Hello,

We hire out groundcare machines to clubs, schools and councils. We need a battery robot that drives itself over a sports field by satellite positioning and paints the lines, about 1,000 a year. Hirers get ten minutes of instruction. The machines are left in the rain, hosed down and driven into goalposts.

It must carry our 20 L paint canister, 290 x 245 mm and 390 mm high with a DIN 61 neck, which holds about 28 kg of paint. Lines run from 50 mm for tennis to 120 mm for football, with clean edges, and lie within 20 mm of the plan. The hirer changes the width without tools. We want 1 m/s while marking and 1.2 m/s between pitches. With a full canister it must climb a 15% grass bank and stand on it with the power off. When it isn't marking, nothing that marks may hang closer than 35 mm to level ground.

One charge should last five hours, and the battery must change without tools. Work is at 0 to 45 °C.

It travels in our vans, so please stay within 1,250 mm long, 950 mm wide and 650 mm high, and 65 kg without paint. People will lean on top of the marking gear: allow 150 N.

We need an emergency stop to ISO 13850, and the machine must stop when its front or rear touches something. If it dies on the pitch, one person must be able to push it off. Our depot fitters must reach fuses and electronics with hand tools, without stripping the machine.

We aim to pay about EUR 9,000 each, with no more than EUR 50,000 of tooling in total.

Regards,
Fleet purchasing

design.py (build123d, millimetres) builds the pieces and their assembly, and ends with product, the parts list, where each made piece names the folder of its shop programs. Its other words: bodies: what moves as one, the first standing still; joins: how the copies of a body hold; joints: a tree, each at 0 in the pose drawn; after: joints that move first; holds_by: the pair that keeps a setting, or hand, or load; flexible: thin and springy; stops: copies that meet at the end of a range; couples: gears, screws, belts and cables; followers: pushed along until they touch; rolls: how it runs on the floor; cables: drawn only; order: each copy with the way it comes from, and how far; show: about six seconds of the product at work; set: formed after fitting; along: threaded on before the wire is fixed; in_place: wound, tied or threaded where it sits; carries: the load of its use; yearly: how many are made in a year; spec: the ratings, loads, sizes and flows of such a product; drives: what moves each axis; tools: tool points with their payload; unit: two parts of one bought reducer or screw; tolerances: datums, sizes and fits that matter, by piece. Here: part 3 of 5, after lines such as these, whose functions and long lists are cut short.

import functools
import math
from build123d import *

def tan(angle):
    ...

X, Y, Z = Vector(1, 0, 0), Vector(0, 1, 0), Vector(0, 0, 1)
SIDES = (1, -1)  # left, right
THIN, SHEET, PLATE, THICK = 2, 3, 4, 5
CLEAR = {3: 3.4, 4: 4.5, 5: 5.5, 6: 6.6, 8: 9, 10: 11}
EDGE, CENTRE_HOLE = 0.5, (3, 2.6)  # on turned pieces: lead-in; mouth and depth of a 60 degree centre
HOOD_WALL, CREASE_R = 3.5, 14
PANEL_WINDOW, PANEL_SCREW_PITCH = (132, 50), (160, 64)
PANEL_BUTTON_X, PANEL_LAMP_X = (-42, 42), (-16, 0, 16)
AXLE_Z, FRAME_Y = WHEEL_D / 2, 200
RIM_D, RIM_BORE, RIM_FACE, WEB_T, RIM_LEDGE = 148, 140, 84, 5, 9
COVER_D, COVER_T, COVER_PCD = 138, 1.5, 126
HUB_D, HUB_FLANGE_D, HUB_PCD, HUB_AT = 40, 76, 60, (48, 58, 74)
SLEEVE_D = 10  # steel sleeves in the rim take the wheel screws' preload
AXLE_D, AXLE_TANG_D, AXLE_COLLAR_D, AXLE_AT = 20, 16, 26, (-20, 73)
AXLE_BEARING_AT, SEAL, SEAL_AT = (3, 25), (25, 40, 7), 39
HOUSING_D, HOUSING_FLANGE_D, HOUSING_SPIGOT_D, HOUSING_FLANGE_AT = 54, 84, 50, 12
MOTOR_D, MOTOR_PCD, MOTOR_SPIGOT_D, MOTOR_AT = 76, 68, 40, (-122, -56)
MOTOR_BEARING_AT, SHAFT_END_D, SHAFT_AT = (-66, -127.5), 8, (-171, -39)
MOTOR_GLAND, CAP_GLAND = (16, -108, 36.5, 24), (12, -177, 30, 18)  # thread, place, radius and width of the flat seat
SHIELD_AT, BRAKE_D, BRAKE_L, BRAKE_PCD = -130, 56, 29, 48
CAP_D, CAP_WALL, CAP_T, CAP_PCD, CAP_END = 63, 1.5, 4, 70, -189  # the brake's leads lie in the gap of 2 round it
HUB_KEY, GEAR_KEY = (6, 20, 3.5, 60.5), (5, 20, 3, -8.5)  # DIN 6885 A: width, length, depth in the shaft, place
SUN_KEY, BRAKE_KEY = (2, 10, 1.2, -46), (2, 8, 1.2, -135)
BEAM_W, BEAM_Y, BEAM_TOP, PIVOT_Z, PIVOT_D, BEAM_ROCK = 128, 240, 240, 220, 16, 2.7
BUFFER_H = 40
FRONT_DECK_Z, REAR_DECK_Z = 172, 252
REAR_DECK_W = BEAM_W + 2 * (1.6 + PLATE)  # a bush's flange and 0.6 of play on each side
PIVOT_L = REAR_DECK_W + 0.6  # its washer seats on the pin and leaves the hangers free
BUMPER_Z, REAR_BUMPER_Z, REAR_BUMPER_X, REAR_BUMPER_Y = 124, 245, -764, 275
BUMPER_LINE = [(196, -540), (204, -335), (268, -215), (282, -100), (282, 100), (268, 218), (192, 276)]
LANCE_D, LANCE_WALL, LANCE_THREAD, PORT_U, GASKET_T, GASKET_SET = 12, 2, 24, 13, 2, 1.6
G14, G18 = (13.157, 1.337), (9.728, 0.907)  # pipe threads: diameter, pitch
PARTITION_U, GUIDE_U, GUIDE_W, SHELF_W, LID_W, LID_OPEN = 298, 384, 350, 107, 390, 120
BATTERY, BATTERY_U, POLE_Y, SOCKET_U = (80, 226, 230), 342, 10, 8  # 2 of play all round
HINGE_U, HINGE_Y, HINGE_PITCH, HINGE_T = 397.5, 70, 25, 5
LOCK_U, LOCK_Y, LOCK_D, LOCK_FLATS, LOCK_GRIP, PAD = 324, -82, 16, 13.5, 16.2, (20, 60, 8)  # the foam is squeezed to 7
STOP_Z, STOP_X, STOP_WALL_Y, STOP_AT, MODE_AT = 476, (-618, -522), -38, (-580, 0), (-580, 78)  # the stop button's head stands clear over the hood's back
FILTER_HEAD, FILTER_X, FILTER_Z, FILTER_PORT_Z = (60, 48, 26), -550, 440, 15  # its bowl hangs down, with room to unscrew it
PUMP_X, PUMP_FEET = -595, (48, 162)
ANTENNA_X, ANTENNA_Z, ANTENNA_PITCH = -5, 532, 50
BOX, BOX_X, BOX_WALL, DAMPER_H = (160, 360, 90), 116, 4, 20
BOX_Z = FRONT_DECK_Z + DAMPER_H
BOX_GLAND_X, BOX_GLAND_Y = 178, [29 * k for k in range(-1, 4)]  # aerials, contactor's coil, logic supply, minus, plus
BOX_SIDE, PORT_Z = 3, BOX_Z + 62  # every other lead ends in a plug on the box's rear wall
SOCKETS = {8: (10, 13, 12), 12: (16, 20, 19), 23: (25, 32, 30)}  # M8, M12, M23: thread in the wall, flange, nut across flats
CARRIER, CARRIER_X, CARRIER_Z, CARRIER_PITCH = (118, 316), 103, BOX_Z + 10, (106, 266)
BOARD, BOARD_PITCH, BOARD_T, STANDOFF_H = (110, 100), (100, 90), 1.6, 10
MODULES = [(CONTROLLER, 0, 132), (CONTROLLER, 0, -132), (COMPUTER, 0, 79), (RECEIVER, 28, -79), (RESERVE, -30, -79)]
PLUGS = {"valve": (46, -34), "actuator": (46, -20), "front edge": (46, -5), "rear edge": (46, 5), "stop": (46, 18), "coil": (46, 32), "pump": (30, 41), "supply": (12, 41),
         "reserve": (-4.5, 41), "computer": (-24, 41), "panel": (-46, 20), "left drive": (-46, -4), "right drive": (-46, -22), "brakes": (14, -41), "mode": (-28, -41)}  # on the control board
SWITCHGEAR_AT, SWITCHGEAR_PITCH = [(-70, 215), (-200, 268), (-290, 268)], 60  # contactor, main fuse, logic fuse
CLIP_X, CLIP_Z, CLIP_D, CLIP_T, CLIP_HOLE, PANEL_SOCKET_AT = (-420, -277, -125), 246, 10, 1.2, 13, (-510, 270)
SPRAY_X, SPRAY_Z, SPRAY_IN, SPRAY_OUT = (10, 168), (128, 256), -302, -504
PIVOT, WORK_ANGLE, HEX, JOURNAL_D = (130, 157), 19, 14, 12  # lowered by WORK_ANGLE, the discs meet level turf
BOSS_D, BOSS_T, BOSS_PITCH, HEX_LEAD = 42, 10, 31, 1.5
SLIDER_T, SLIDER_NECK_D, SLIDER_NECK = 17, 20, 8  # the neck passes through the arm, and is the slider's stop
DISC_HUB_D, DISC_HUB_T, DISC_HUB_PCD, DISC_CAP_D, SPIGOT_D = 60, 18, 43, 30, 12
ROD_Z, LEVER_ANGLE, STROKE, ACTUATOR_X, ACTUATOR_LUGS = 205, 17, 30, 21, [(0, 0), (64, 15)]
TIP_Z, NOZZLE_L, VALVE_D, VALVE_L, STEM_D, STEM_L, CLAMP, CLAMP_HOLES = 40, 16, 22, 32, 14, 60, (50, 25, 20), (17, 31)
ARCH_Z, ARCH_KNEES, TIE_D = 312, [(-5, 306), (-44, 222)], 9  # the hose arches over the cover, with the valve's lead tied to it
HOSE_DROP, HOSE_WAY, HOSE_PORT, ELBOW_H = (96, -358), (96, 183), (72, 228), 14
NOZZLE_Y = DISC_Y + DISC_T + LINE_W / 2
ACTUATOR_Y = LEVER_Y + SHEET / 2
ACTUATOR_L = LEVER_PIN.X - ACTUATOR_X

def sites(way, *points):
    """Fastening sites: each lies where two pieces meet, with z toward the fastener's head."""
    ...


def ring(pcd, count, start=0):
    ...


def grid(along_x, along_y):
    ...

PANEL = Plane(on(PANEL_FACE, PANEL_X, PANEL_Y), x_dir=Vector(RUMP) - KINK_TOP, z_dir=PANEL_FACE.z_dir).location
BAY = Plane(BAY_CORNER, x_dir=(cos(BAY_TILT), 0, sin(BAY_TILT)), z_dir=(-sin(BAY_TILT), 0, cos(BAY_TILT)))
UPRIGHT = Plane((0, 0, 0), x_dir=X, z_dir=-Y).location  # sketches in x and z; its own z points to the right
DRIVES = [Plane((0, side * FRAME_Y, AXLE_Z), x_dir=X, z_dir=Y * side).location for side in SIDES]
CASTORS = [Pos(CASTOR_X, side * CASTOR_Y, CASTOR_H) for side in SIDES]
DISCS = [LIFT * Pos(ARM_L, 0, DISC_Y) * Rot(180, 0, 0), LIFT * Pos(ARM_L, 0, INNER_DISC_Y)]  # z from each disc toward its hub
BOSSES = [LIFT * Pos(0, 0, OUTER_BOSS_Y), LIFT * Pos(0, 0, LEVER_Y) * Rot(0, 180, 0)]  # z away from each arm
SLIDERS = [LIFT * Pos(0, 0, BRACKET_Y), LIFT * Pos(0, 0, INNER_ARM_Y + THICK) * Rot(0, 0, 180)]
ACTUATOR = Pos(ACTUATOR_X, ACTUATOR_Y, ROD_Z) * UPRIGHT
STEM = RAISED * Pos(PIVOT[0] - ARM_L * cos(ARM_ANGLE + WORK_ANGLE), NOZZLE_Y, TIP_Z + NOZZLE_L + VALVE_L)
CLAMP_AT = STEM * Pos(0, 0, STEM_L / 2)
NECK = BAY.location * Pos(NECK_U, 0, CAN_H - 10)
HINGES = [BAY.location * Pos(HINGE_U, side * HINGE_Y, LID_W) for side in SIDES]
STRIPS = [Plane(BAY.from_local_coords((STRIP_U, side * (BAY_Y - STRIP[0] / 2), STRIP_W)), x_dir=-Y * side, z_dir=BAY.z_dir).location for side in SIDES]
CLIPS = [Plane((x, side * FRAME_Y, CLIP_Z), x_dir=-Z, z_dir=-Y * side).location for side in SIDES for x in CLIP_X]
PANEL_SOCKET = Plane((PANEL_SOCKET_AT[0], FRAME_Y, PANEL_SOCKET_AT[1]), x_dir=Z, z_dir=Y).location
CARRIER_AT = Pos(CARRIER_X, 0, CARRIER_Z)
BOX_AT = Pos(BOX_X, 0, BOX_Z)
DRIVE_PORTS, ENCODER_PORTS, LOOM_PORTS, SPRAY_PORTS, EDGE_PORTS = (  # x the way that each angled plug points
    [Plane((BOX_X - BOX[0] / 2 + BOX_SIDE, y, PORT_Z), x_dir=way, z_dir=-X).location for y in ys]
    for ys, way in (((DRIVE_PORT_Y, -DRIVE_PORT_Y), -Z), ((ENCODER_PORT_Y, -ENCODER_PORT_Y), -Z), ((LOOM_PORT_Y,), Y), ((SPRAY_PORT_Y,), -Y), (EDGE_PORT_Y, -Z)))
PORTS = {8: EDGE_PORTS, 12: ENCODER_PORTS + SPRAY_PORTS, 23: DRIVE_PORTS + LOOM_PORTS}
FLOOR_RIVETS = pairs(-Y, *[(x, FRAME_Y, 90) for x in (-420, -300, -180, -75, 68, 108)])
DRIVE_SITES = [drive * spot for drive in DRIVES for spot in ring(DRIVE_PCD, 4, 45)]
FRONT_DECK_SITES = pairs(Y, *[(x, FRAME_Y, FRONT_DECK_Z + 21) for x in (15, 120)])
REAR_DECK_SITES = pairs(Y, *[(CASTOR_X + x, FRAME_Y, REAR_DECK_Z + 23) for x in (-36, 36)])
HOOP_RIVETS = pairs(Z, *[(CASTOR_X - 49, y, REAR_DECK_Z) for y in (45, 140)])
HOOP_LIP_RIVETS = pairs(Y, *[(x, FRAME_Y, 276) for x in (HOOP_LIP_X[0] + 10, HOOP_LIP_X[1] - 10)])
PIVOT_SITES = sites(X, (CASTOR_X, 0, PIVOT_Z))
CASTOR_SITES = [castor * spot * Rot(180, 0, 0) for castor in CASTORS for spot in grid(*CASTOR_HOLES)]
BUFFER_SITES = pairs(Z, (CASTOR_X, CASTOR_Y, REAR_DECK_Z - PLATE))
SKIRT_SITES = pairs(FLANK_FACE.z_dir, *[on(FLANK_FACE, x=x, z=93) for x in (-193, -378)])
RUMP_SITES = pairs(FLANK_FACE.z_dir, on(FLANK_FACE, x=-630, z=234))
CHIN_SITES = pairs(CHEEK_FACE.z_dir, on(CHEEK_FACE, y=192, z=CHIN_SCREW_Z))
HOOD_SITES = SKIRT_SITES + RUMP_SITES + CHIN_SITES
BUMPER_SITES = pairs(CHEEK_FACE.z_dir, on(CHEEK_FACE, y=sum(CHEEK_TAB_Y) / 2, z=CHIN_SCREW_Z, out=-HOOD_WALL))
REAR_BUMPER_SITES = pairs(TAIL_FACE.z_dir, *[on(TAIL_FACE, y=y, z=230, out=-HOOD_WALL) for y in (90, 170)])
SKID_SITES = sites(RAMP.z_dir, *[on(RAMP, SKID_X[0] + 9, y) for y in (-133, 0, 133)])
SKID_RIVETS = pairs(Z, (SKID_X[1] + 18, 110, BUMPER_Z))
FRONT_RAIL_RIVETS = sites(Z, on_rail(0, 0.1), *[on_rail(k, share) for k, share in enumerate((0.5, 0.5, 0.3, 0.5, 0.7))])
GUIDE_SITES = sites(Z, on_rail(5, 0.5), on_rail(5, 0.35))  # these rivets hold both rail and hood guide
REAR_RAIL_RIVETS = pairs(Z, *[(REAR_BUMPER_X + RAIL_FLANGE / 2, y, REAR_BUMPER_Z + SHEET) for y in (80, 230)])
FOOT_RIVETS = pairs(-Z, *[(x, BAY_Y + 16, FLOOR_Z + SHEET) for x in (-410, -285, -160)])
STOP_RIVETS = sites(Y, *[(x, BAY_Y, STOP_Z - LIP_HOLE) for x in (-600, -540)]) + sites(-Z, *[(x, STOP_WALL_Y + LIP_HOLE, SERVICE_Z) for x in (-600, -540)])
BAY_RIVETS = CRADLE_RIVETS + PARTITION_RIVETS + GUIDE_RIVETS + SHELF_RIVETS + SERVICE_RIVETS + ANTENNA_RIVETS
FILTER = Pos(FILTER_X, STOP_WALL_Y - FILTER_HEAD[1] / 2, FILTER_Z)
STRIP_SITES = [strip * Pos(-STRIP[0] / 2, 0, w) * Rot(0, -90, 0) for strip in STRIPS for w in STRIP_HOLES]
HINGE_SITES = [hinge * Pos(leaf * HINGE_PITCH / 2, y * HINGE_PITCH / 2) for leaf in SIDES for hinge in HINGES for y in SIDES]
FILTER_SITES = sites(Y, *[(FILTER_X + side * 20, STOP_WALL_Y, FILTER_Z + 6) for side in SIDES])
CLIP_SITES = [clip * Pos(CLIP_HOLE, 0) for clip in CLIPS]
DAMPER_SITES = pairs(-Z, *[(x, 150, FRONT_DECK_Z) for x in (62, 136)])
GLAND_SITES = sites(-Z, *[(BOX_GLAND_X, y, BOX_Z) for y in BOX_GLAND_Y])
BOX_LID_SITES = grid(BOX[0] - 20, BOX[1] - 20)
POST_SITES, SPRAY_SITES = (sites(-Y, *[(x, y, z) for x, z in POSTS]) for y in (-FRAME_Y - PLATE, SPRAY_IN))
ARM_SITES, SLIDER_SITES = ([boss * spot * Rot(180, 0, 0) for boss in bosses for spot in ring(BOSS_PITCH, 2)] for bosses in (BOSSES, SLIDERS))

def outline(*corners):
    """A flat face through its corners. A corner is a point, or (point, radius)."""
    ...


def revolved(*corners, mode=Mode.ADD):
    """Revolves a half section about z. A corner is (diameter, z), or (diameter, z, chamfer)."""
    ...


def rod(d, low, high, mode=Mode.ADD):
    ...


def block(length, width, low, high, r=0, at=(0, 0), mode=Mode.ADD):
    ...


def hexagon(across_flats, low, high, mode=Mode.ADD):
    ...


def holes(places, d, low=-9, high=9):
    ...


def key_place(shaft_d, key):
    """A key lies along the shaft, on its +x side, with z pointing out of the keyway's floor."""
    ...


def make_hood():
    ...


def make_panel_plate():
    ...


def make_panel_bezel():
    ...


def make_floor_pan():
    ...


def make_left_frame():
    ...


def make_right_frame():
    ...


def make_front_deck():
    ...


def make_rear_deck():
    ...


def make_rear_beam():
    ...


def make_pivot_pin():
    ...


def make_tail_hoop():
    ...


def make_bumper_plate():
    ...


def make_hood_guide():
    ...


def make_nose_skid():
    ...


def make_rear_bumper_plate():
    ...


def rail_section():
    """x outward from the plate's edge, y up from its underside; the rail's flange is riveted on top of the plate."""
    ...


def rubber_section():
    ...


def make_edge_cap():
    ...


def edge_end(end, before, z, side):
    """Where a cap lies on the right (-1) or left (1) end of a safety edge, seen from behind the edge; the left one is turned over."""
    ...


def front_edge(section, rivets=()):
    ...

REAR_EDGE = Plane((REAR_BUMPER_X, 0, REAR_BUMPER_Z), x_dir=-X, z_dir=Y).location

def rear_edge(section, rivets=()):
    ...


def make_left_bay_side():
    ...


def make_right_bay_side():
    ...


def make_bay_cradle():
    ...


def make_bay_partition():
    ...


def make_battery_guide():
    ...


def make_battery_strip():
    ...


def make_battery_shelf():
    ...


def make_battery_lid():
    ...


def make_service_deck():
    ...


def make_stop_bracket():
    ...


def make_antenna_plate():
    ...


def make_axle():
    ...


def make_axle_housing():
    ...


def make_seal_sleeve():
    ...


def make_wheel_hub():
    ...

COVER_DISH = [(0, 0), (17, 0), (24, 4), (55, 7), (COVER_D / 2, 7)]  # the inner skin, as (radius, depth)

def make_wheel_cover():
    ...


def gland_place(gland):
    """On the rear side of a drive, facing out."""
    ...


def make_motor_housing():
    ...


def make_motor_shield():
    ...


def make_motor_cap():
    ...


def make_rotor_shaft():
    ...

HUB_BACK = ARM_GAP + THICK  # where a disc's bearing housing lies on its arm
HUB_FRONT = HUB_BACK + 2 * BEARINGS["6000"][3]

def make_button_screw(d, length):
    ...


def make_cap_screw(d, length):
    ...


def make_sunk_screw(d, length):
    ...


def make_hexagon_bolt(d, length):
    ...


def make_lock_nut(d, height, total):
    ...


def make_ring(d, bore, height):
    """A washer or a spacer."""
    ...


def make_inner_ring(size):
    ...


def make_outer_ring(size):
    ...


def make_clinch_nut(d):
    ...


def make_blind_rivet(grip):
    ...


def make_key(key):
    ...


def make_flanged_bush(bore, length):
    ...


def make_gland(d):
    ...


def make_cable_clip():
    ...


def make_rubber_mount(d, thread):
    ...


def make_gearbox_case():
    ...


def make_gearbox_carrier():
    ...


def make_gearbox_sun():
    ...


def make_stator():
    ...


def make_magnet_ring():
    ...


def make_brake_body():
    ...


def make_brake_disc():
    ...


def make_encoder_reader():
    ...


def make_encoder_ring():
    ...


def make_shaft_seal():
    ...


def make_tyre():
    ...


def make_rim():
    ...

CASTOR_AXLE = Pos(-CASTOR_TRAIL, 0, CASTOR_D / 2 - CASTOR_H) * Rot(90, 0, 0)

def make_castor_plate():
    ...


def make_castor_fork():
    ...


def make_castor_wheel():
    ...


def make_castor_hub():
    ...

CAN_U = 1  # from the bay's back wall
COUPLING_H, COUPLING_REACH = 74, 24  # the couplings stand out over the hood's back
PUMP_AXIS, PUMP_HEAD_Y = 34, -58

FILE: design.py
def make_coupling():
    with BuildPart() as coupling:
        hexagon(17, 0, 6)
        revolved((0, -9), (G14[0], -9), (G14[0], 0), (15, 0), (15, 12), (22, 12, 1), (22, COUPLING_H - 12, 1), (19, COUPLING_H - 12), (19, COUPLING_H + 10, 4), (0, COUPLING_H + 10))
        with Locations(Pos(0, 0, COUPLING_H) * Rot(0, 90, 0)):
            rod(15, 0, COUPLING_REACH)
            rod(8, 0, COUPLING_REACH, Mode.SUBTRACT)
        rod(6, -9, COUPLING_H + 3, Mode.SUBTRACT)
    return coupling.part


def make_filter_head():
    length, width, height = FILTER_HEAD
    with BuildPart() as head:
        block(length, width, 0, height, 4)
        rod(36, -14, 0)
        rod(28, -14, height - 6, Mode.SUBTRACT)
        holes([FILTER.inverse() * site for site in FILTER_SITES], 4, -10, 0)
        holes([Pos(0, 0, FILTER_PORT_Z) * Rot(0, 90, 0)], 8, -length, length)
    return head.part


def make_filter_bowl():
    with BuildPart() as bowl:
        revolved((36, -4), (44, -4), (44, -18), (40, -20), (38, -46, 4), (0, -46), (0, -43), (32, -43), (33, -14), (36, -14))
    return bowl.part


def make_pump():
    with BuildPart() as pump:
        block(PUMP_FEET[0] + 16, PUMP_FEET[1] + 16, 0, 4, 6)
        holes(grid(*PUMP_FEET), CLEAR[5])
        with Locations(Pos(0, 0, PUMP_AXIS) * Rot(90, 0, 0)):
            rod(56, -70, 30)
        block(30, 80, 4, 12, at=(0, 20))
        block(60, 40, 4, PUMP_AXIS + 32, 6, at=(0, -50))
        holes([Pos(side * 17, PUMP_HEAD_Y) for side in SIDES], 8, PUMP_AXIS + 18, PUMP_AXIS + 32)  # inlet and relief return
        holes([Pos(0, -70, PUMP_AXIS + 10) * Rot(90, 0, 0)], 6, -14, 1)  # outlet
    return pump.part


def make_push_elbow():
    with BuildPart() as elbow:
        hexagon(13, 0, 5)
        revolved((0, -6), (G18[0], -6), (G18[0], 0), (12.6, 0), (12.6, ELBOW_H + 6.6, 2), (0, ELBOW_H + 6.6))
        with Locations(Pos(0, 0, ELBOW_H) * Rot(0, 90, 0)):
            rod(12, 0, 18.5)
            rod(10, 18.5, 21)  # release collar
            rod(6, 4, 21, Mode.SUBTRACT)
            rod(4, 0, 4, Mode.SUBTRACT)
        rod(4.2, -6, ELBOW_H + 2.5, Mode.SUBTRACT)
    return elbow.part


def make_paint_valve():
    with BuildPart() as valve:
        revolved((3, 7), (G18[0], 7), (G18[0], 0), (VALVE_D, 0, 1), (VALVE_D, -VALVE_L, 1), (G18[0], -VALVE_L), (G18[0], 7 - VALVE_L), (3, 7 - VALVE_L))
        block(8, 10, -16, -4, 1, at=(-13, 0))  # the coil's plug
    return valve.part


def make_nozzle():
    with BuildPart() as nozzle:
        hexagon(14, -7, 0)
        revolved((0, 6), (G18[0], 6), (G18[0], 0), (12, 0), (12, -12), (7, -NOZZLE_L), (0, -NOZZLE_L))
        revolved((0, 6), (5, 6), (5, -11), (1.2, -14), (1.2, -NOZZLE_L), (0, -NOZZLE_L), mode=Mode.SUBTRACT)
    return nozzle.part


ACTUATOR_CASE, PISTON_AT, CLEVIS_L, LUG_T = 81, (55, 63), 12, 8
ALONG_ROD = Rot(0, 90, 0)


def make_actuator_case():
    with BuildPart() as case:
        for x, y in ACTUATOR_LUGS:
            block(24, 18, -LUG_T / 2, LUG_T / 2, 4, at=(x, y - 2 if y else 0))
        block(14, 38, -10, 10, 4, at=(18, 9))
        with Locations(ALONG_ROD):
            rod(18, 20, ACTUATOR_CASE)
        with Locations(Pos(0, 18) * ALONG_ROD):
            rod(19, 20, 57)  # motor
        with Locations(ALONG_ROD):
            rod(9.1, 40, ACTUATOR_CASE, Mode.SUBTRACT)
            rod(13.2, PISTON_AT[0] - STROKE, PISTON_AT[1], Mode.SUBTRACT)
        holes([Pos(*lug) for lug in ACTUATOR_LUGS], CLEAR[5])
    return case.part


def make_actuator_rod():
    with BuildPart() as ram:
        with Locations(ALONG_ROD):
            rod(9, PISTON_AT[0], ACTUATOR_L - CLEVIS_L)
            rod(13, *PISTON_AT)
        block(CLEVIS_L + 5, 11, -5, 5, 3, at=(ACTUATOR_L + (5 - CLEVIS_L) / 2, 0))
        block(12, 12, -2.5, 2.5, at=(ACTUATOR_L, 0), mode=Mode.SUBTRACT)
        holes([Pos(ACTUATOR_L, 0)], 5.05)
    return ram.part


# ---------------------------------------------------------------- Bought electrical units


def make_battery():
    with BuildPart() as pack:
        block(*BATTERY[:2], 0, BATTERY[2], 8)
        chamfer(pack.edges().group_by(Axis.Z)[0], 3)
        top = BATTERY[2]
        extrude(outline(*[((0, side * y, top + z), r) for side in SIDES for y, z, r in [(66, 0, 0), (60, 44, 12)][::side]]), 11, both=True)  # handle
        extrude(outline(*[((0, side * y, top + z), r) for side in SIDES for y, z, r in [(50, 0, 0), (47, 30, 6)][::side]]), 11, both=True, mode=Mode.SUBTRACT)
        block(24.4, 76.4, 0, 15, 3, at=(SOCKET_U, 0), mode=Mode.SUBTRACT)  # its plug
        holes([Pos(SOCKET_U, side * POLE_Y) for side in SIDES], 6, 0, 30)
    return pack.part


def make_battery_socket():
    with BuildPart() as socket:
        block(24, 76, 0, 14, 4)
        chamfer(socket.edges().group_by(Axis.Z)[-1], 3)  # it finds the pack before the pins do
        block(17, 37, -15, 0, 3)
        holes([Pos(0, side * 30) for side in SIDES], 4, 0, 10)
        holes([Pos(0, side * POLE_Y) for side in SIDES], 6, -15, 14)
    return socket.part


def make_battery_contact():
    with BuildPart() as pin:
        revolved((0, -15), (6, -15), (6, 25, 1), (0, 25))
    return pin.part


def switchgear_base(width):
    block(SWITCHGEAR_PITCH + 14, width, 0, 10, 4)
    holes([Pos(side * SWITCHGEAR_PITCH / 2, 0) for side in SIDES], 5, 0, 10)


def make_contactor():
    with BuildPart() as contactor:
        switchgear_base(40)
        revolved((0, 10), (40, 10), (40, 56, 2), (0, 56))
    return contactor.part


def make_fuse_holder():
    with BuildPart() as holder:
        switchgear_base(24)
        block(48, 24, 10, 26, 3)
    return holder.part


def make_antenna():
    with BuildPart() as antenna:
        rod(100, 0, 32)
        fillet(antenna.edges().group_by(Axis.Z)[-1], 20)
        rod(14, -14, 0)
        holes(grid(ANTENNA_PITCH, ANTENNA_PITCH), 4, 0, 9)
    return antenna.part


def make_box_base():
    length, width, height = BOX
    top, boss = height - BOX_WALL, CARRIER_Z - BOX_Z
    with BuildPart() as base:
        block(length, width, 0, top, 10)
        block(length - 2 * BOX_SIDE, width - 2 * BOX_SIDE, BOX_WALL, top, 7, mode=Mode.SUBTRACT)
        for spot in BOX_LID_SITES:
            block(15, 15, BOX_WALL, top, 5, at=tuple(spot.position * 1.004)[:2])
        holes(BOX_LID_SITES, 4, top - 14, top)
        bosses = [Pos(CARRIER_X - BOX_X, 0) * spot for spot in grid(*CARRIER_PITCH)]
        with Locations(*bosses):
            rod(10, BOX_WALL, boss)
        holes(bosses, 4, 1, boss)
        holes([BOX_AT.inverse() * site for site in GLAND_SITES], 16, -BOX_WALL, 1)
        for size, places in PORTS.items():
            holes([BOX_AT.inverse() * place for place in places], SOCKETS[size][0] + 0.2, 0, BOX_SIDE)
        holes([Pos(site.position.X - BOX_X, site.position.Y) for site in DAMPER_SITES], CLEAR[6], 0, BOX_WALL)
    return base.part


def make_box_lid():
    with BuildPart() as lid:
        block(*BOX[:2], 0, BOX_WALL, 10)
        chamfer(lid.edges().group_by(Axis.Z)[-1], 1.5)
        block(BOX[0] - 40, BOX[1] - 40, 0, 1.5, 6, mode=Mode.SUBTRACT)
        holes(BOX_LID_SITES, CLEAR[4])
    return lid.part


def make_module(size):
    length, width, height = size
    with BuildPart() as module:
        block(length, width, 0, height - 6, 3)
        block(length - 16, width - 14, height - 6, height, 1)  # keyed sockets
        holes([Pos(side * (length / 2 - 8), 0) for side in SIDES], 4, 0, 9)
    return module.part


def make_stop_body():
    with BuildPart() as body:
        revolved((0, -13), (22, -13), (22, 0), (29.5, 0), (29.5, 11, 1), (18.3, 11), (18.3, 4), (0, 4))
    return body.part


def make_stop_head():
    with BuildPart() as head:
        rod(40, 20, 39)
        fillet(head.edges().group_by(Axis.Z)[-1], 9.5)
        rod(18, 9, 20)
    return head.part


def make_stop_contacts():
    with BuildPart() as contacts:
        block(29.5, 29.5, -19, -13, 2)
        block(20, 38, -47, -19)
    return contacts.part


def make_mode_body():
    with BuildPart() as body:
        revolved((0, -16), (22, -16), (22, 0), (30, 0), (30, 9, 1.5), (23.3, 9), (23.3, 2), (0, 2))
        block(2.4, 3, -1.6, 0, at=(11.5, 0))  # lies in the hole's notch
    return body.part


def make_mode_handle():
    with BuildPart() as handle:
        rod(23, 2.1, 9.5)
        block(27, 8, 9.5, 25, 3.5, at=(0.5, 0))
    return handle.part


def make_mode_contacts():
    with BuildPart() as contacts:
        block(34, 30, -20, -16)
        for side in SIDES:
            block(40, 9.8, -45, -20, at=(0, side * 10))
    return contacts.part


def make_panel_device(d, depth):
    """A push button or a signal lamp."""
    with BuildPart() as device:
        revolved((0, -depth), (0.8 * d, -depth), (0.8 * d, -12), (d, -12), (d, 0), (d + 2, 0), (d + 2, 2, 0.8), (0.75 * d, 2), (0.75 * d, 2.3), (0, 2.3))
    return device.part


def make_panel_nut(d, flats, height=3):
    with BuildPart() as nut:
        hexagon(flats, 0, height)
        rod(d, 0, height, Mode.SUBTRACT)
    return nut.part


def make_socket(size):
    """M8 and M12 to IEC 61076-2 take their plug's screw; M23 takes its plug's nut."""
    thread, flange, _ = SOCKETS[size]
    mouth = [(thread, 8), (size, 8), (size, 20, EDGE), (0, 20)] if size > 12 else [(thread, 10, EDGE), (size, 10), (size, 1), (0, 1)]
    with BuildPart() as socket:
        revolved((0, -13), (thread / 2, -13), (thread / 2, -9), (thread - 2, -9), (thread - 2, -3), (flange, -3), (flange, 0), (thread, 0), *mouth)
    return socket.part


def make_socket_nut(size):
    thread, _, flats = SOCKETS[size]
    return make_panel_nut(thread, flats)


PLUG_BEND, PLUG_ARM, POWER_BEND, POWER_ARM, SMALL_PLUG_L = 26, 29, 30, 48, 34


def make_panel_plug():
    with BuildPart() as body:
        revolved((0, 0), (12, 0, 0.4), (12, 8.5), (20, 8.5), (20, 14), (19, 14), (19, PLUG_BEND + 9.5, 3), (0, PLUG_BEND + 9.5))
        with Locations(Pos(0, 0, PLUG_BEND) * Rot(0, 90, 0)):
            rod(17, 0, PLUG_ARM)
    return body.part


def make_power_plug():
    with BuildPart() as body:
        revolved((23, 0), (28, 0, 1), (28, POWER_BEND + 14, 3), (0, POWER_BEND + 14), (0, 11), (23, 11))
        with Locations(Pos(0, 0, POWER_BEND) * Rot(0, 90, 0)):
            rod(22, 0, POWER_ARM)
    return body.part


def make_small_plug():
    with BuildPart() as body:
        revolved((0, 0), (8, 0, 0.4), (8, 8.5), (10, 8.5), (10, SMALL_PLUG_L - 8), (7, SMALL_PLUG_L), (0, SMALL_PLUG_L))
    return body.part


def make_lock_barrel():
    with BuildPart() as barrel:
        rod(LOCK_D, -16, 0)
        block(LOCK_D, LOCK_FLATS, -16, 0, mode=Mode.INTERSECT)
        revolved((0, 0), (19, 0), (19, 2, 0.8), (0, 2))
        rod(11.1, -16, 2, Mode.SUBTRACT)
    return barrel.part


def make_lock_plug():
    with BuildPart() as core:
        rod(11, -LOCK_GRIP, 2)
        block(2.3, 6.8, -14.5, 2, mode=Mode.SUBTRACT)  # keyway
    return core.part


def make_lock_cam():
    with BuildPart() as cam:
        block(36.5, 13, -LOCK_GRIP - 2, -LOCK_GRIP, 3, at=(11.75, 0))
        hexagon(7, -LOCK_GRIP - 5.5, -LOCK_GRIP - 2)
    return cam.part


def make_battery_pad():
    with BuildPart() as pad:
        block(*PAD[:2], -PAD[2], 0)
    return pad.part


def make_hinge_leaf(side):
    """side 1 is the fixed leaf, which carries the pin."""
    low, high = (-4.8, 20) if side > 0 else (-20, -5)
    with BuildPart() as leaf:
        block(14, 40, 0, HINGE_T, 2, at=(side * 13, 0))
        block(9, high - low, 0, HINGE_T, at=(side * 4.5, (low + high) / 2))
        with Locations(Pos(0, 0, 5.5) * Rot(-90, 0, 0)):
            rod(11, low, high)
            rod(5 if side > 0 else 5.04, -20, 20, Mode.ADD if side > 0 else Mode.SUBTRACT)
        with Locations(*[(side * HINGE_PITCH / 2, y * HINGE_PITCH / 2, HINGE_T) for y in SIDES]):
            CounterSinkHole(4.3 / 2, 8.6 / 2, counter_sink_angle=90)
    return leaf.part


# ---------------------------------------------------------------- Where the copies lie


def above(places, z=0.0):
    return [place * Pos(0, 0, z) for place in places]


def below(places, z=0.0):
    """Turned over, on the far side of the site."""
    return [place * Pos(0, 0, -z) * Rot(180, 0, 0) for place in places]


def each(places, spots):
    return [place * spot for place in places for spot in spots]


HERE = Location()
BEAM_BUSHES = above(PIVOT_SITES, BEAM_W / 2) + below(PIVOT_SITES, BEAM_W / 2)
PIVOT_HEAD, PIVOT_END = above(PIVOT_SITES, REAR_DECK_W / 2), below(PIVOT_SITES, PIVOT_L - REAR_DECK_W / 2)
HOOD_NUTS = below(SKIRT_SITES, HOOD_WALL + PLATE) + below(RUMP_SITES + CHIN_SITES, HOOD_WALL + SHEET) + below(REAR_BUMPER_SITES + BUMPER_SITES, SHEET)
POST_SCREWS = below(POST_SITES[:3], PLATE) + below(POST_SITES[3:], PLATE + SHEET) + above(SPRAY_SITES, THICK)
DECK_SITES, DECK_NUTS = FRONT_DECK_SITES + REAR_DECK_SITES, below(FRONT_DECK_SITES, SHEET) + below(REAR_DECK_SITES, PLATE)
RAIL_RIVETS, HINGE_NUTS, CLIP_NUTS = FRONT_RAIL_RIVETS + REAR_RAIL_RIVETS, below(HINGE_SITES, THIN), below(CLIP_SITES, PLATE)
DAMPER_SEALS = below(DAMPER_SITES, DAMPER_H + BOX_WALL)
AXLE_BEARINGS = each(DRIVES, [Pos(0, 0, z) for z in AXLE_BEARING_AT])
MOTOR_SCREWS = each(above(DRIVES, MOTOR_AT[1] + 6), ring(MOTOR_PCD, 4))
CAP_SCREWS = each(below(DRIVES, CAP_T - SHIELD_AT), ring(CAP_PCD, 4, 45))
BRAKE_SCREWS = below(each(DRIVES, ring(BRAKE_PCD, 3, 30)), BRAKE_L + 2 - SHIELD_AT)
MOTOR_GLANDS, CAP_GLANDS = (each(DRIVES, [gland_place(gland)]) for gland in (MOTOR_GLAND, CAP_GLAND))
WHEEL_SLEEVES = each(above(DRIVES, HUB_AT[1]), ring(HUB_PCD, 4, 45))
COVER_SCREWS = each(above(DRIVES, RIM_FACE + COVER_T), ring(COVER_PCD, 6))
KEYS = {"Gear key": (AXLE_TANG_D, GEAR_KEY), "Hub key": (AXLE_D, HUB_KEY), "Sun key": (SHAFT_END_D, SUN_KEY), "Brake key": (SHAFT_END_D, BRAKE_KEY)}
KEY_PLACES = {name: each(DRIVES, [key_place(*seat)]) for name, seat in KEYS.items()}
LID_SCREWS = each([BOX_AT * Pos(0, 0, BOX[2])], BOX_LID_SITES)
CARRIER_SCREWS = each([CARRIER_AT * Pos(0, 0, THIN)], grid(*CARRIER_PITCH))
STANDOFFS = each([CARRIER_AT], grid(*BOARD_PITCH))
MODULE_PLACES = [CARRIER_AT * Pos(x, y, THIN) for _, x, y in MODULES]
SWITCHGEAR = [Pos(x, FRAME_Y, z) * UPRIGHT for x, z in SWITCHGEAR_AT]
STOP, MODE, PUMP = Pos(*STOP_AT, STOP_Z + 1), Pos(*MODE_AT, STOP_Z), Pos(PUMP_X, 0, REAR_DECK_Z)
MODE_TURN = 45
FRAME_RIVETS = above(FLOOR_RIVETS + HOOP_RIVETS, SHEET) + above(HOOP_LIP_RIVETS, PLATE)
PORT_PLUGS = {size: above(places, 9 if size > 12 else 1.5) for size, places in PORTS.items()}
BATTERY_AT, SOCKET_AT = (BAY.location * Pos(BATTERY_U + u, 0, SHELF_W) for u in (0, SOCKET_U))
CAP_AT = NECK * Pos(CAN_U, 0, GASKET_SET)
COUPLINGS = [CAP_AT * Pos(side * PORT_U, 0, 14) * Rot(0, 0, turn) for side, turn in ((-1, -90), (1, -70))]
PANEL_SCREWS = each([PANEL], grid(*PANEL_SCREW_PITCH))
BUTTONS, LAMPS = ([PANEL * Pos(x, 0) for x in row] for row in (PANEL_BUTTON_X, PANEL_LAMP_X))
PANEL_PLUG = PANEL_SOCKET * Pos(0, 0, 1.5)
LIFT_BUSH, = sites(Y, (PIVOT[0], SPRAY_OUT + THICK, PIVOT[1]))
BOSS_HOLES, SLIDER_HOLES = (each(bosses, [Pos(0, 0, t / 2) * Rot(90, 0, 0) * Pos(0, 0, HEX / 2)]) for bosses, t in ((BOSSES, BOSS_T), (SLIDERS, SLIDER_T)))  # on the shaft's flat
SET_SCREWS, INSERTS = above(BOSS_HOLES, 12), above(SLIDER_HOLES, (BOSS_D - HEX) / 2 - 0.5)
THUMB_SCREWS = above(SLIDER_HOLES + [CLAMP_AT * Pos(-STEM_D / 2, 0) * Rot(0, -90, 0)], 16)
DISC_BEARINGS = each(DISCS, [Pos(0, 0, z) for z in (HUB_BACK, (HUB_BACK + HUB_FRONT) / 2)])
HUB_SCREWS = each(above(DISCS, HUB_BACK + DISC_HUB_T), ring(DISC_HUB_PCD, 2, 90))
LUG_GAP = SPRAY_IN - THICK - ACTUATOR_Y - LUG_T / 2
CLEVIS = ACTUATOR * Pos(ACTUATOR_L, 0, 5)

ELBOW, NOZZLE_TIP = STEM * Pos(0, 0, STEM_L) * Rot(0, 0, 180), STEM * Pos(0, 0, -VALVE_L - NOZZLE_L)
ARCH = [Vector(*HOSE_DROP, ARCH_Z), *[Vector(x, NOZZLE_Y, z) for x, z in ARCH_KNEES]]
BESIDE_HOSE, ARCH_BEND = Vector(3.3, -3.3, 0), 52
TIES = [Plane(a + BESIDE_HOSE / 3 + (b - a).normalized() * ARCH_BEND, x_dir=(b - a).cross(Y), z_dir=b - a).location for a, b in zip(ARCH, ARCH[1:])]
EDGE_CAPS = [edge_end(*BUMPER_LINE[:2], BUMPER_Z, -1), edge_end(*BUMPER_LINE[:-3:-1], BUMPER_Z, 1)]
EDGE_CAPS += [edge_end((REAR_BUMPER_X, -side * REAR_BUMPER_Y), (REAR_BUMPER_X, 0), REAR_BUMPER_Z, side) for side in SIDES]


# ---------------------------------------------------------------- Words for the product's description


def xyz(point):
    return [round(v, 3) for v in (point.position if isinstance(point, Location) else Vector(point))]


def way_of(place):
    return Plane(place).z_dir


def names(piece, *numbers):
    return [f"{piece}-{k}" for k in numbers]


def all_of(piece, count, first=1):
    return names(piece, *range(first, first + count))


def first(*pieces):
    return [f"{piece}-1" for piece in pieces]


def made(piece, material, finish, *tapped):
    return {piece: {"folder": piece.lower().replace(" ", "_"), "material": material, "finish": finish, **({"threads": list(tapped)} if tapped else {})}}


def unit(name, material, finish, grams, *threads):
    return {"bought": name, "material": material, "finish": finish, "grams": grams, **({"threads": list(threads)} if threads else {})}


PITCH = {3: 0.5, 4: 0.7, 5: 0.8, 6: 1, 8: 1.25, 12: 1.5, 16: 1.5, 25: 1.5}


def tapped(places, d, start, end, pitch=None, male=False):
    return [{"male": male, "d": d, "pitch": pitch or PITCH[d], "from": xyz(place * Pos(0, 0, start)), "to": xyz(place * Pos(0, 0, end))} for place in places]


def male(d, start, end, pitch=None):
    return tapped([HERE], d, start, end, pitch, True)


def put(copies, way, travel):
    return {"put": copies.split(", ") if isinstance(copies, str) else copies, "from": xyz(way), "travel": travel}


def fit(piece, places, travel=30, numbers=None):
    """Steps that bring fasteners in along their own axes, those that point the same way together."""
    ways = {}
    for k, place in enumerate(places, 1):
        if numbers is None or k in numbers:
            ways.setdefault(tuple(round(v, 5) + 0 for v in way_of(place)), []).append(f"{piece}-{k}")
    return [{"put": copies, "from": list(way), "travel": travel} for way, copies in ways.items()]


def cable(d, finish, *corners):
    """A cable or hose round its corners, bent to eight diameters where there is room. A corner is a point on the chassis, (body, point) or (body, point, radius)."""
    corners = [c if isinstance(c, tuple) and isinstance(c[0], str) else ("chassis", c) for c in corners]
    bodies, points, radii = [c[0] for c in corners], [Vector(c[1]) for c in corners], [(*c, 8 * d)[2] for c in corners]
    ways = [(b - a).normalized() for a, b in zip(points, points[1:])]
    through = [[bodies[0], xyz(points[0]), xyz(ways[0])]]
    for k, (before, after) in enumerate(zip(ways, ways[1:]), 1):
        room = min((points[k] - points[j]).length * (0.98 if j in (0, len(ways)) else 0.49) for j in (k - 1, k + 1))
        cut = min(room, radii[k] * tan(before.get_angle(after) / 2))
        through += [[bodies[k], xyz(points[k] - before * cut), xyz(before)], [bodies[k], xyz(points[k] + after * cut), xyz(after)]]
    return {"d": d, "finish": finish, "through": through + [[bodies[-1], xyz(points[-1]), xyz(ways[-1])]]}


def into_box(gland, low, end, shift=0.0, high=66):
    """Corners from under the front deck, up through a gland and over onto a socket."""
    y = BOX_GLAND_Y[gland] + shift
    return [("chassis", (BOX_GLAND_X, y, low), 15), (BOX_GLAND_X, y, BOX_Z + high), (end.X, end.Y, BOX_Z + high), end]


def socket_of(module, x=0, y=0):
    return (MODULE_PLACES[module] * Pos(x, y, MODULES[module][0][2])).position


def plug(name):
    return (CARRIER_AT * Pos(*PLUGS[name], STANDOFF_H + BOARD_T + 7)).position


def jumper(d, finish, a, b, rise):
    """A short lead that arches from one socket to another."""
    top = (max if rise > 0 else min)(a.Z, b.Z) + rise
    return cable(d, finish, a, (a.X, a.Y, top), (b.X, b.Y, top), b)


def spot(place, x=0.0, y=0.0, z=0.0):
    return (place * Pos(x, y, z)).position


def from_port(d, port, end, aside=0.0, rise=0.0):
    """The leads from a socket in the box's wall to a socket inside."""
    start = spot(port, z=-13) + Y * aside
    return cable(d, LEAD, start, start + X * 14, (end.X, end.Y, start.Z + rise), end)


def drive_cables(k):
    """Phases and Hall sensors; brake and encoder. k is 1 on the left, 2 on the right."""
    side, motor, cap, power, signal = SIDES[k - 1], MOTOR_GLANDS[k - 1], CAP_GLANDS[k - 1], PORT_PLUGS[23][k - 1], PORT_PLUGS[12][k - 1]
    return [cable(9.5, LEAD, spot(motor, z=-7), spot(motor, z=64), spot(power, POWER_ARM + 30, 0, 130), spot(power, POWER_ARM + 30, 0, POWER_BEND), spot(power, POWER_ARM, 0, POWER_BEND)),
            cable(5, LEAD, spot(cap, z=-7), ("chassis", spot(cap, z=54), 30), spot(signal, PLUG_ARM + 35, 0, 121), spot(signal, PLUG_ARM + 35, 0, PLUG_BEND), spot(signal, PLUG_ARM, 0, PLUG_BEND)),
            from_port(7, DRIVE_PORTS[k - 1], socket_of(k - 1, 24, -10 * side)), from_port(3, ENCODER_PORTS[k - 1], socket_of(k - 1, 33, -10 * side), 2 * side, 8),
            from_port(2, ENCODER_PORTS[k - 1], plug("brakes") + X * 2.5 * side, -2 * side, -6)]


def spray_way(ahead, rise):
    """Corners through the right frame and over the wheel into the spray module, so far off the middle of the bundle."""
    x, z = HOSE_PORT[0] + ahead, HOSE_PORT[1] + rise
    return [("chassis", (x, TRUNK_Y + ahead / 2, z), 19), (x, -230, z), (HOSE_WAY[0] + ahead, -270, HOSE_WAY[1] + rise)]


def from_spray_plug(ahead, rise):
    """The same, from the plug on the control box."""
    start = spot(PORT_PLUGS[12][2], PLUG_ARM, 0, PLUG_BEND) + X * -ahead
    return [start, (start.X, TRUNK_Y + ahead / 2, start.Z), *spray_way(ahead, rise)]


def clipped(side, out, up):
    """Corners along a frame through its three clips, so far off the middle of the bundle."""
    y, z = side * (FRAME_Y - CLIP_T - CLIP_D / 2 + out), CLIP_Z + up
    return [(CLIP_X[0] - 30, y, z), (CLIP_X[-1] + 60, y, z)]


def to_the_loom(out, up):
    """The same along the left frame, and on into the loom's plug."""
    corners, end = clipped(1, out, up), spot(PORT_PLUGS[23][2], POWER_ARM, 0, POWER_BEND) + Vector(out, 0, up)
    return [*corners, (end.X, corners[1][1], end.Z), end]


def over_the_cover(aside, rise):
    """Corners up through the spray cover and over to the nozzle."""
    top, crest, knee = (point + aside for point in ARCH)
    return [(top.X, top.Y, HOSE_WAY[1] + rise), ("chassis", top, ARCH_BEND), ("nozzle", crest, 72), ("nozzle", knee, 30)]


def aft(y, z, x=-22):
    """Corners from beside the paint bay, down behind the front deck and in under it."""
    return [("chassis", (x, y, z), 15), (x, y, LANE_Z), (100, y, LANE_Z)]


def drive_steps(k):
    """One wheel drive: k is 1 on the left, 2 on the right."""
    out, two, three, four = way_of(DRIVES[k - 1]), (2 * k - 1, 2 * k), range(3 * k - 2, 3 * k + 1), range(4 * k - 3, 4 * k + 1)

    def one(*pieces):
        return [f"{piece}-{k}" for piece in pieces]

    def rings(bearing, number):
        return [f"{bearing} inner ring-{number}", f"{bearing} outer ring-{number}"]

    return [
        {"group": f"rotor {k}", "steps": [
            {"put": one("Rotor shaft")}, put(one("Motor rotor"), -out, 100), put(rings("Front motor bearing", k), out, 40), put(rings("Rear motor bearing", k), -out, 60)]},
        {"group": f"gear motor {k}", "steps": [
            {"put": one("Motor housing")}, put(one("Motor stator"), -out, 60), put([f"@rotor {k}"], -out, 100), put(one("Motor shield"), -out, 70),
            put(one("Sun key", "Brake key"), X, 20), put(one("Brake body", "Brake disc"), -out, 60), put(one("Encoder ring"), -out, 20), put(one("Encoder reader"), -out, 20),
            *fit("Brake screw", BRAKE_SCREWS, 50, three), put(one("Motor cap"), -out, 60), *fit("Cap screw", CAP_SCREWS, 60, four), put(one("Motor gland", "Cap gland"), -X, 20),
            put(one("Gearbox", "Gearbox carrier", "Gearbox sun"), out, 40), *[{"put": [f"Motor screw-{n}"], "path": [xyz(out * 17), xyz(way_of(DRIVES[k - 1] * Rot(0, 0, 90 * n - 90) * Rot(0, 90, 0)) * 30)]} for n in four]]},
        {"group": f"axle {k}", "steps": [
            {"put": one("Axle")}, put(rings("Axle bearing", two[0]), -out, 50), put(rings("Axle bearing", two[1]), out, 60), put(one("Gear key"), X, 20),
            put(one("Axle housing"), out, 90), put(one("Axle seal"), out, 50), put(one("Seal sleeve"), out, 50), put(one("Hub key"), X, 50)]},
        {"put": [f"@gear motor {k}"], "path": [xyz(-out * 3.5), xyz(Z * 260)]}, put([f"@axle {k}"], out, 60), *fit("Drive screw", above(DRIVE_SITES, HOUSING_FLANGE_AT), 30, four),
        put(one("Wheel hub"), out, 40), put(one("Axle washer"), out, 10), put(one("Axle screw"), out, 30)]


def wheel_steps(k):
    out = way_of(DRIVES[k - 1])
    return [{"group": f"wheel {k}", "steps": [{"put": [f"Tyre-{k}", f"Rim-{k}"]}, put(all_of("Wheel sleeve", 4, 4 * k - 3), out, 50)]},
            put([f"@wheel {k}"], out, 100), *[put(all_of(piece, 4, 4 * k - 3), out, 50) for piece in ("Wheel washer", "Wheel screw")],
            put([f"Wheel cover-{k}"], out, 20), *fit("Cover screw", COVER_SCREWS, 15, range(6 * k - 5, 6 * k + 1))]


def post_steps(*numbers):
    return [put(names("Spray post", *numbers), -Y, 20), {"put": names("Post screw", *numbers), "path": [xyz(Y * 25), xyz(Z * 220)]}]


def disc_steps(k):
    out = way_of(DISCS[k - 1])
    return [put([f"Disc spindle-{k}"], -out, 40), *[put([f"Disc bearing inner ring-{n}", f"Disc bearing outer ring-{n}"], out, 30) for n in (2 * k - 1, 2 * k)],
            put([f"Disc housing-{k}"], out, 30), *fit("Hub screw", HUB_SCREWS, 25, (2 * k - 1, 2 * k)), put([f"Disc cap-{k}"], out, 15), put([f"Disc cap screw-{k}"], out, 25),
            put([f"Edge disc-{k}"], -out, 10), put([f"Disc washer-{k}"], -out, 10), put([f"Disc screw-{k}"], -out, 15)]


def arm_steps(arm, k):
    return [{"put": [arm]}, put([f"Arm boss-{k}"], way_of(BOSSES[k - 1]), 20), *fit("Arm screw", ARM_SITES, 20, (2 * k - 1, 2 * k))]


def slider_steps(arm, k):
    return [{"put": [f"Slider-{k}"]}, *fit("Slider insert", INSERTS, 15, (k,)), put([arm], -way_of(SLIDERS[k - 1]), 20), *fit("Slider screw", SLIDER_SITES, 20, (2 * k - 1, 2 * k))]


def wheel_body(k):
    return [*[f"{piece}-{k}" for piece in ("Axle", "Gear key", "Hub key", "Seal sleeve", "Wheel hub", "Axle washer", "Axle screw", "Tyre", "Rim", "Wheel cover", "Gearbox carrier")],
            *all_of("Axle bearing inner ring", 2, 2 * k - 1), *[copy for piece in ("Wheel sleeve", "Wheel washer", "Wheel screw") for copy in all_of(piece, 4, 4 * k - 3)], *all_of("Cover screw", 6, 6 * k - 5)]


def rotor_body(k):
    return [f"{piece}-{k}" for piece in ("Rotor shaft", "Motor rotor", "Front motor bearing inner ring", "Rear motor bearing inner ring", "Sun key", "Brake key", "Gearbox sun", "Brake disc", "Encoder ring")]


def disc_body(k):
    return [*[f"{piece}-{k}" for piece in ("Disc spindle", "Edge disc", "Disc washer", "Disc screw", "Disc cap", "Disc cap screw")], *all_of("Disc bearing inner ring", 2, 2 * k - 1)]


def disc_hub(k):
    return [f"Disc housing-{k}", *all_of("Disc bearing outer ring", 2, 2 * k - 1), *all_of("Hub screw", 2, 2 * k - 1)]


if __name__ == "__main__":
    assembly = Compound(children=[
        HERE * make_floor_pan(),  # Floor pan-1
        HERE * make_left_frame(),  # Left frame-1
        HERE * make_right_frame(),  # Right frame-1
        HERE * make_front_deck(),  # Front deck-1
        HERE * make_rear_deck(),  # Rear deck-1
        HERE * make_tail_hoop(),  # Tail hoop-1
        *[place * make_blind_rivet(7) for place in FRAME_RIVETS],  # Frame rivet
        *[place * make_button_screw(6, 12) for place in above(DECK_SITES, PLATE)],  # Deck screw
        *[place * make_clinch_nut(6) for place in DECK_NUTS],  # Deck nut
        HERE * make_hood(),  # Hood-1
        *[place * make_ring(15, 5.3, 1) for place in HOOD_SITES],  # Hood washer
        *[place * make_button_screw(5, 12) for place in above(HOOD_SITES, 1)],  # Hood screw
        *[place * make_clinch_nut(5) for place in HOOD_NUTS],  # Hood nut
        PANEL * make_panel_plate(),  # Panel plate-1
        PANEL * Pos(0, 0, THIN) * make_panel_bezel(),  # Panel bezel-1
        *[place * make_button_screw(4, 16) for place in above(PANEL_SCREWS, THIN + SHEET)],  # Panel screw
        *[place * make_ring(12, 4.3, 1) for place in below(PANEL_SCREWS, HOOD_WALL)],  # Panel washer
        *[place * make_lock_nut(4, 3.2, 5) for place in below(PANEL_SCREWS, HOOD_WALL + 1)],  # Panel nut
        *[place * make_panel_device(16, 28) for place in above(BUTTONS, THIN)],  # Push button
        *[place * make_panel_nut(16, 18) for place in below(BUTTONS)],  # Button nut
        *[place * make_panel_device(8, 22) for place in above(LAMPS, THIN)],  # Status lamp
        *[place * make_panel_nut(8, 10) for place in below(LAMPS)],  # Lamp nut
        PANEL_SOCKET * make_socket(12),  # Panel socket-1
        PANEL_SOCKET * Pos(0, 0, PLATE) * make_socket_nut(12),  # Panel socket nut-1
        PANEL_PLUG * make_panel_plug(),  # Panel plug-1
        *[place * make_cable_clip() for place in CLIPS],  # Cable clip
        *[place * make_ring(9, 4.3, 0.8) for place in above(CLIP_SITES, 2 * CLIP_T)],  # Clip washer
        *[place * make_button_screw(4, 10) for place in above(CLIP_SITES, 2 * CLIP_T + 0.8)],  # Clip screw
        *[place * make_clinch_nut(4) for place in CLIP_NUTS],  # Clip nut
        HERE * make_bumper_plate(),  # Bumper plate-1
        HERE * make_nose_skid(),  # Nose skid-1
        HERE * make_rear_bumper_plate(),  # Rear bumper plate-1
        Pos(0, 0, BUMPER_Z) * front_edge(rail_section(), FRONT_RAIL_RIVETS + GUIDE_SITES),  # Front rail-1
        Pos(0, 0, BUMPER_Z) * front_edge(rubber_section()),  # Front safety edge-1
        REAR_EDGE * rear_edge(rail_section(), REAR_RAIL_RIVETS),  # Rear rail-1
        REAR_EDGE * rear_edge(rubber_section()),  # Rear safety edge-1
        *[place * make_edge_cap() for place in EDGE_CAPS],  # Edge cap
        *[place * make_blind_rivet(7) for place in above(RAIL_RIVETS, PLATE)],  # Rail rivet
        HERE * make_hood_guide(),  # Hood guide-1
        *[place * make_blind_rivet(9) for place in above(GUIDE_SITES, PLATE + THIN)],  # Guide rivet
        *[place * make_button_screw(5, 10) for place in above(BUMPER_SITES + REAR_BUMPER_SITES, SHEET)],  # Bumper screw
        *[place * make_button_screw(5, 10) for place in above(SKID_SITES, THIN)],  # Skid screw
        *[place * make_clinch_nut(5) for place in below(SKID_SITES, SHEET)],  # Skid nut
        *[place * make_blind_rivet(5) for place in above(SKID_RIVETS + FOOT_RIVETS, SHEET)],  # Foot rivet
        *[place * make_axle() for place in DRIVES],  # Axle
        *[place * make_axle_housing() for place in DRIVES],  # Axle housing
        *[place * make_inner_ring("6004") for place in AXLE_BEARINGS],  # Axle bearing inner ring
        *[place * make_outer_ring("6004") for place in AXLE_BEARINGS],  # Axle bearing outer ring
        *[place * make_shaft_seal() for place in above(DRIVES, SEAL_AT)],  # Axle seal
        *[place * make_seal_sleeve() for place in DRIVES],  # Seal sleeve
        *[place * make_wheel_hub() for place in DRIVES],  # Wheel hub
        *[place * make_key(HUB_KEY) for place in KEY_PLACES["Hub key"]],  # Hub key
        *[place * make_key(GEAR_KEY) for place in KEY_PLACES["Gear key"]],  # Gear key
        *[place * make_key(SUN_KEY) for place in KEY_PLACES["Sun key"]],  # Sun key
        *[place * make_key(BRAKE_KEY) for place in KEY_PLACES["Brake key"]],  # Brake key
        *[place * make_ring(28, 8.4, 4) for place in above(DRIVES, HUB_AT[2]) + PIVOT_END],  # Axle washer
        *[place * make_cap_screw(8, 20) for place in above(above(DRIVES, HUB_AT[2]) + PIVOT_END, 4)],  # Axle screw
        *[place * make_tyre() for place in DRIVES],  # Tyre
        *[place * make_rim() for place in DRIVES],  # Rim
        *[place * make_ring(SLEEVE_D, 6.4, WEB_T) for place in WHEEL_SLEEVES],  # Wheel sleeve
        *[place * make_ring(18, 6.4, 1.6) for place in above(WHEEL_SLEEVES, WEB_T)],  # Wheel washer
        *[place * make_cap_screw(6, 16) for place in above(WHEEL_SLEEVES, WEB_T + 1.6)],  # Wheel screw
        *[place * make_wheel_cover() for place in below(DRIVES, -RIM_FACE - COVER_DISH[-1][1])],  # Wheel cover
        *[place * make_button_screw(4, 10) for place in COVER_SCREWS],  # Cover screw
        *[place * make_cap_screw(6, 20) for place in above(DRIVE_SITES, HOUSING_FLANGE_AT)],  # Drive screw
        *[place * make_gearbox_case() for place in DRIVES],  # Gearbox
        *[place * make_gearbox_carrier() for place in DRIVES],  # Gearbox carrier
        *[place * make_gearbox_sun() for place in DRIVES],  # Gearbox sun
        *[place * make_motor_housing() for place in DRIVES],  # Motor housing
        *[place * make_stator() for place in DRIVES],  # Motor stator
        *[place * make_magnet_ring() for place in DRIVES],  # Motor rotor
        *[place * make_rotor_shaft() for place in DRIVES],  # Rotor shaft
        *[place * make_inner_ring("6001") for place in above(DRIVES, MOTOR_BEARING_AT[0])],  # Front motor bearing inner ring
        *[place * make_outer_ring("6001") for place in above(DRIVES, MOTOR_BEARING_AT[0])],  # Front motor bearing outer ring
        *[place * make_inner_ring("6000") for place in above(DRIVES, MOTOR_BEARING_AT[1])],  # Rear motor bearing inner ring
        *[place * make_outer_ring("6000") for place in above(DRIVES, MOTOR_BEARING_AT[1])],  # Rear motor bearing outer ring
        *[place * make_motor_shield() for place in DRIVES],  # Motor shield
        *[place * make_brake_body() for place in DRIVES],  # Brake body
        *[place * make_brake_disc() for place in DRIVES],  # Brake disc
        *[place * make_encoder_reader() for place in DRIVES],  # Encoder reader
        *[place * make_encoder_ring() for place in DRIVES],  # Encoder ring
        *[place * make_motor_cap() for place in DRIVES],  # Motor cap
        *[place * make_cap_screw(4, 16) for place in MOTOR_SCREWS],  # Motor screw
        *[place * make_cap_screw(3, 20) for place in CAP_SCREWS],  # Cap screw
        *[place * make_cap_screw(3, 40) for place in BRAKE_SCREWS],  # Brake screw
        *[place * make_gland(MOTOR_GLAND[0]) for place in MOTOR_GLANDS],  # Motor gland
        *[place * make_gland(CAP_GLAND[0]) for place in CAP_GLANDS],  # Cap gland
        HERE * make_rear_beam(),  # Rear beam-1
        PIVOT_HEAD[0] * make_pivot_pin(),  # Pivot pin-1
        *[place * make_flanged_bush(PIVOT_D, 12) for place in BEAM_BUSHES],  # Beam bush
        *[place * make_rubber_mount(BUFFER_H, 8) for place in below(BUFFER_SITES)],  # Beam buffer
        *[place * make_button_screw(8, 10) for place in above(BUFFER_SITES, PLATE)],  # Buffer screw
        *[place * make_castor_plate() for place in CASTORS],  # Castor plate
        *[place * make_castor_fork() for place in CASTORS],  # Castor fork
        *[place * CASTOR_AXLE * make_castor_wheel() for place in CASTORS],  # Castor wheel
        *[place * CASTOR_AXLE * make_castor_hub() for place in CASTORS],  # Castor hub
        *[place * make_hexagon_bolt(10, 25) for place in above(CASTOR_SITES, PLATE)],  # Castor bolt
        *[place * make_lock_nut(10, 8.4, 11.4) for place in below(CASTOR_SITES, PLATE)],  # Castor nut
        HERE * make_left_bay_side(),  # Left bay side-1
        HERE * make_right_bay_side(),  # Right bay side-1
        HERE * make_bay_cradle(),  # Bay cradle-1
        HERE * make_bay_partition(),  # Bay partition-1
        HERE * make_battery_guide(),  # Battery guide-1
        *[place * make_battery_strip() for place in STRIPS],  # Battery strip
        *[place * make_button_screw(4, 10) for place in above(STRIP_SITES, THIN)],  # Strip screw
        HERE * make_battery_shelf(),  # Battery shelf-1
        HERE * make_battery_lid(),  # Battery lid-1
        HERE * make_service_deck(),  # Service deck-1
        HERE * make_stop_bracket(),  # Stop bracket-1
        HERE * make_antenna_plate(),  # Antenna plate-1
        *[place * make_blind_rivet(4) for place in above(BAY_RIVETS + STOP_RIVETS, THIN)],  # Bay rivet
        *[place * make_hinge_leaf(1) for place in HINGES],  # Hinge fixed leaf
        *[place * make_hinge_leaf(-1) for place in HINGES],  # Hinge moving leaf
        *[place * make_sunk_screw(4, 10) for place in above(HINGE_SITES, HINGE_T + 0.18)],  # Hinge screw
        *[place * make_clinch_nut(4) for place in HINGE_NUTS],  # Hinge nut
        BAY.location * Pos(BATTERY_U, 0, LID_W - THIN) * make_battery_pad(),  # Battery pad-1
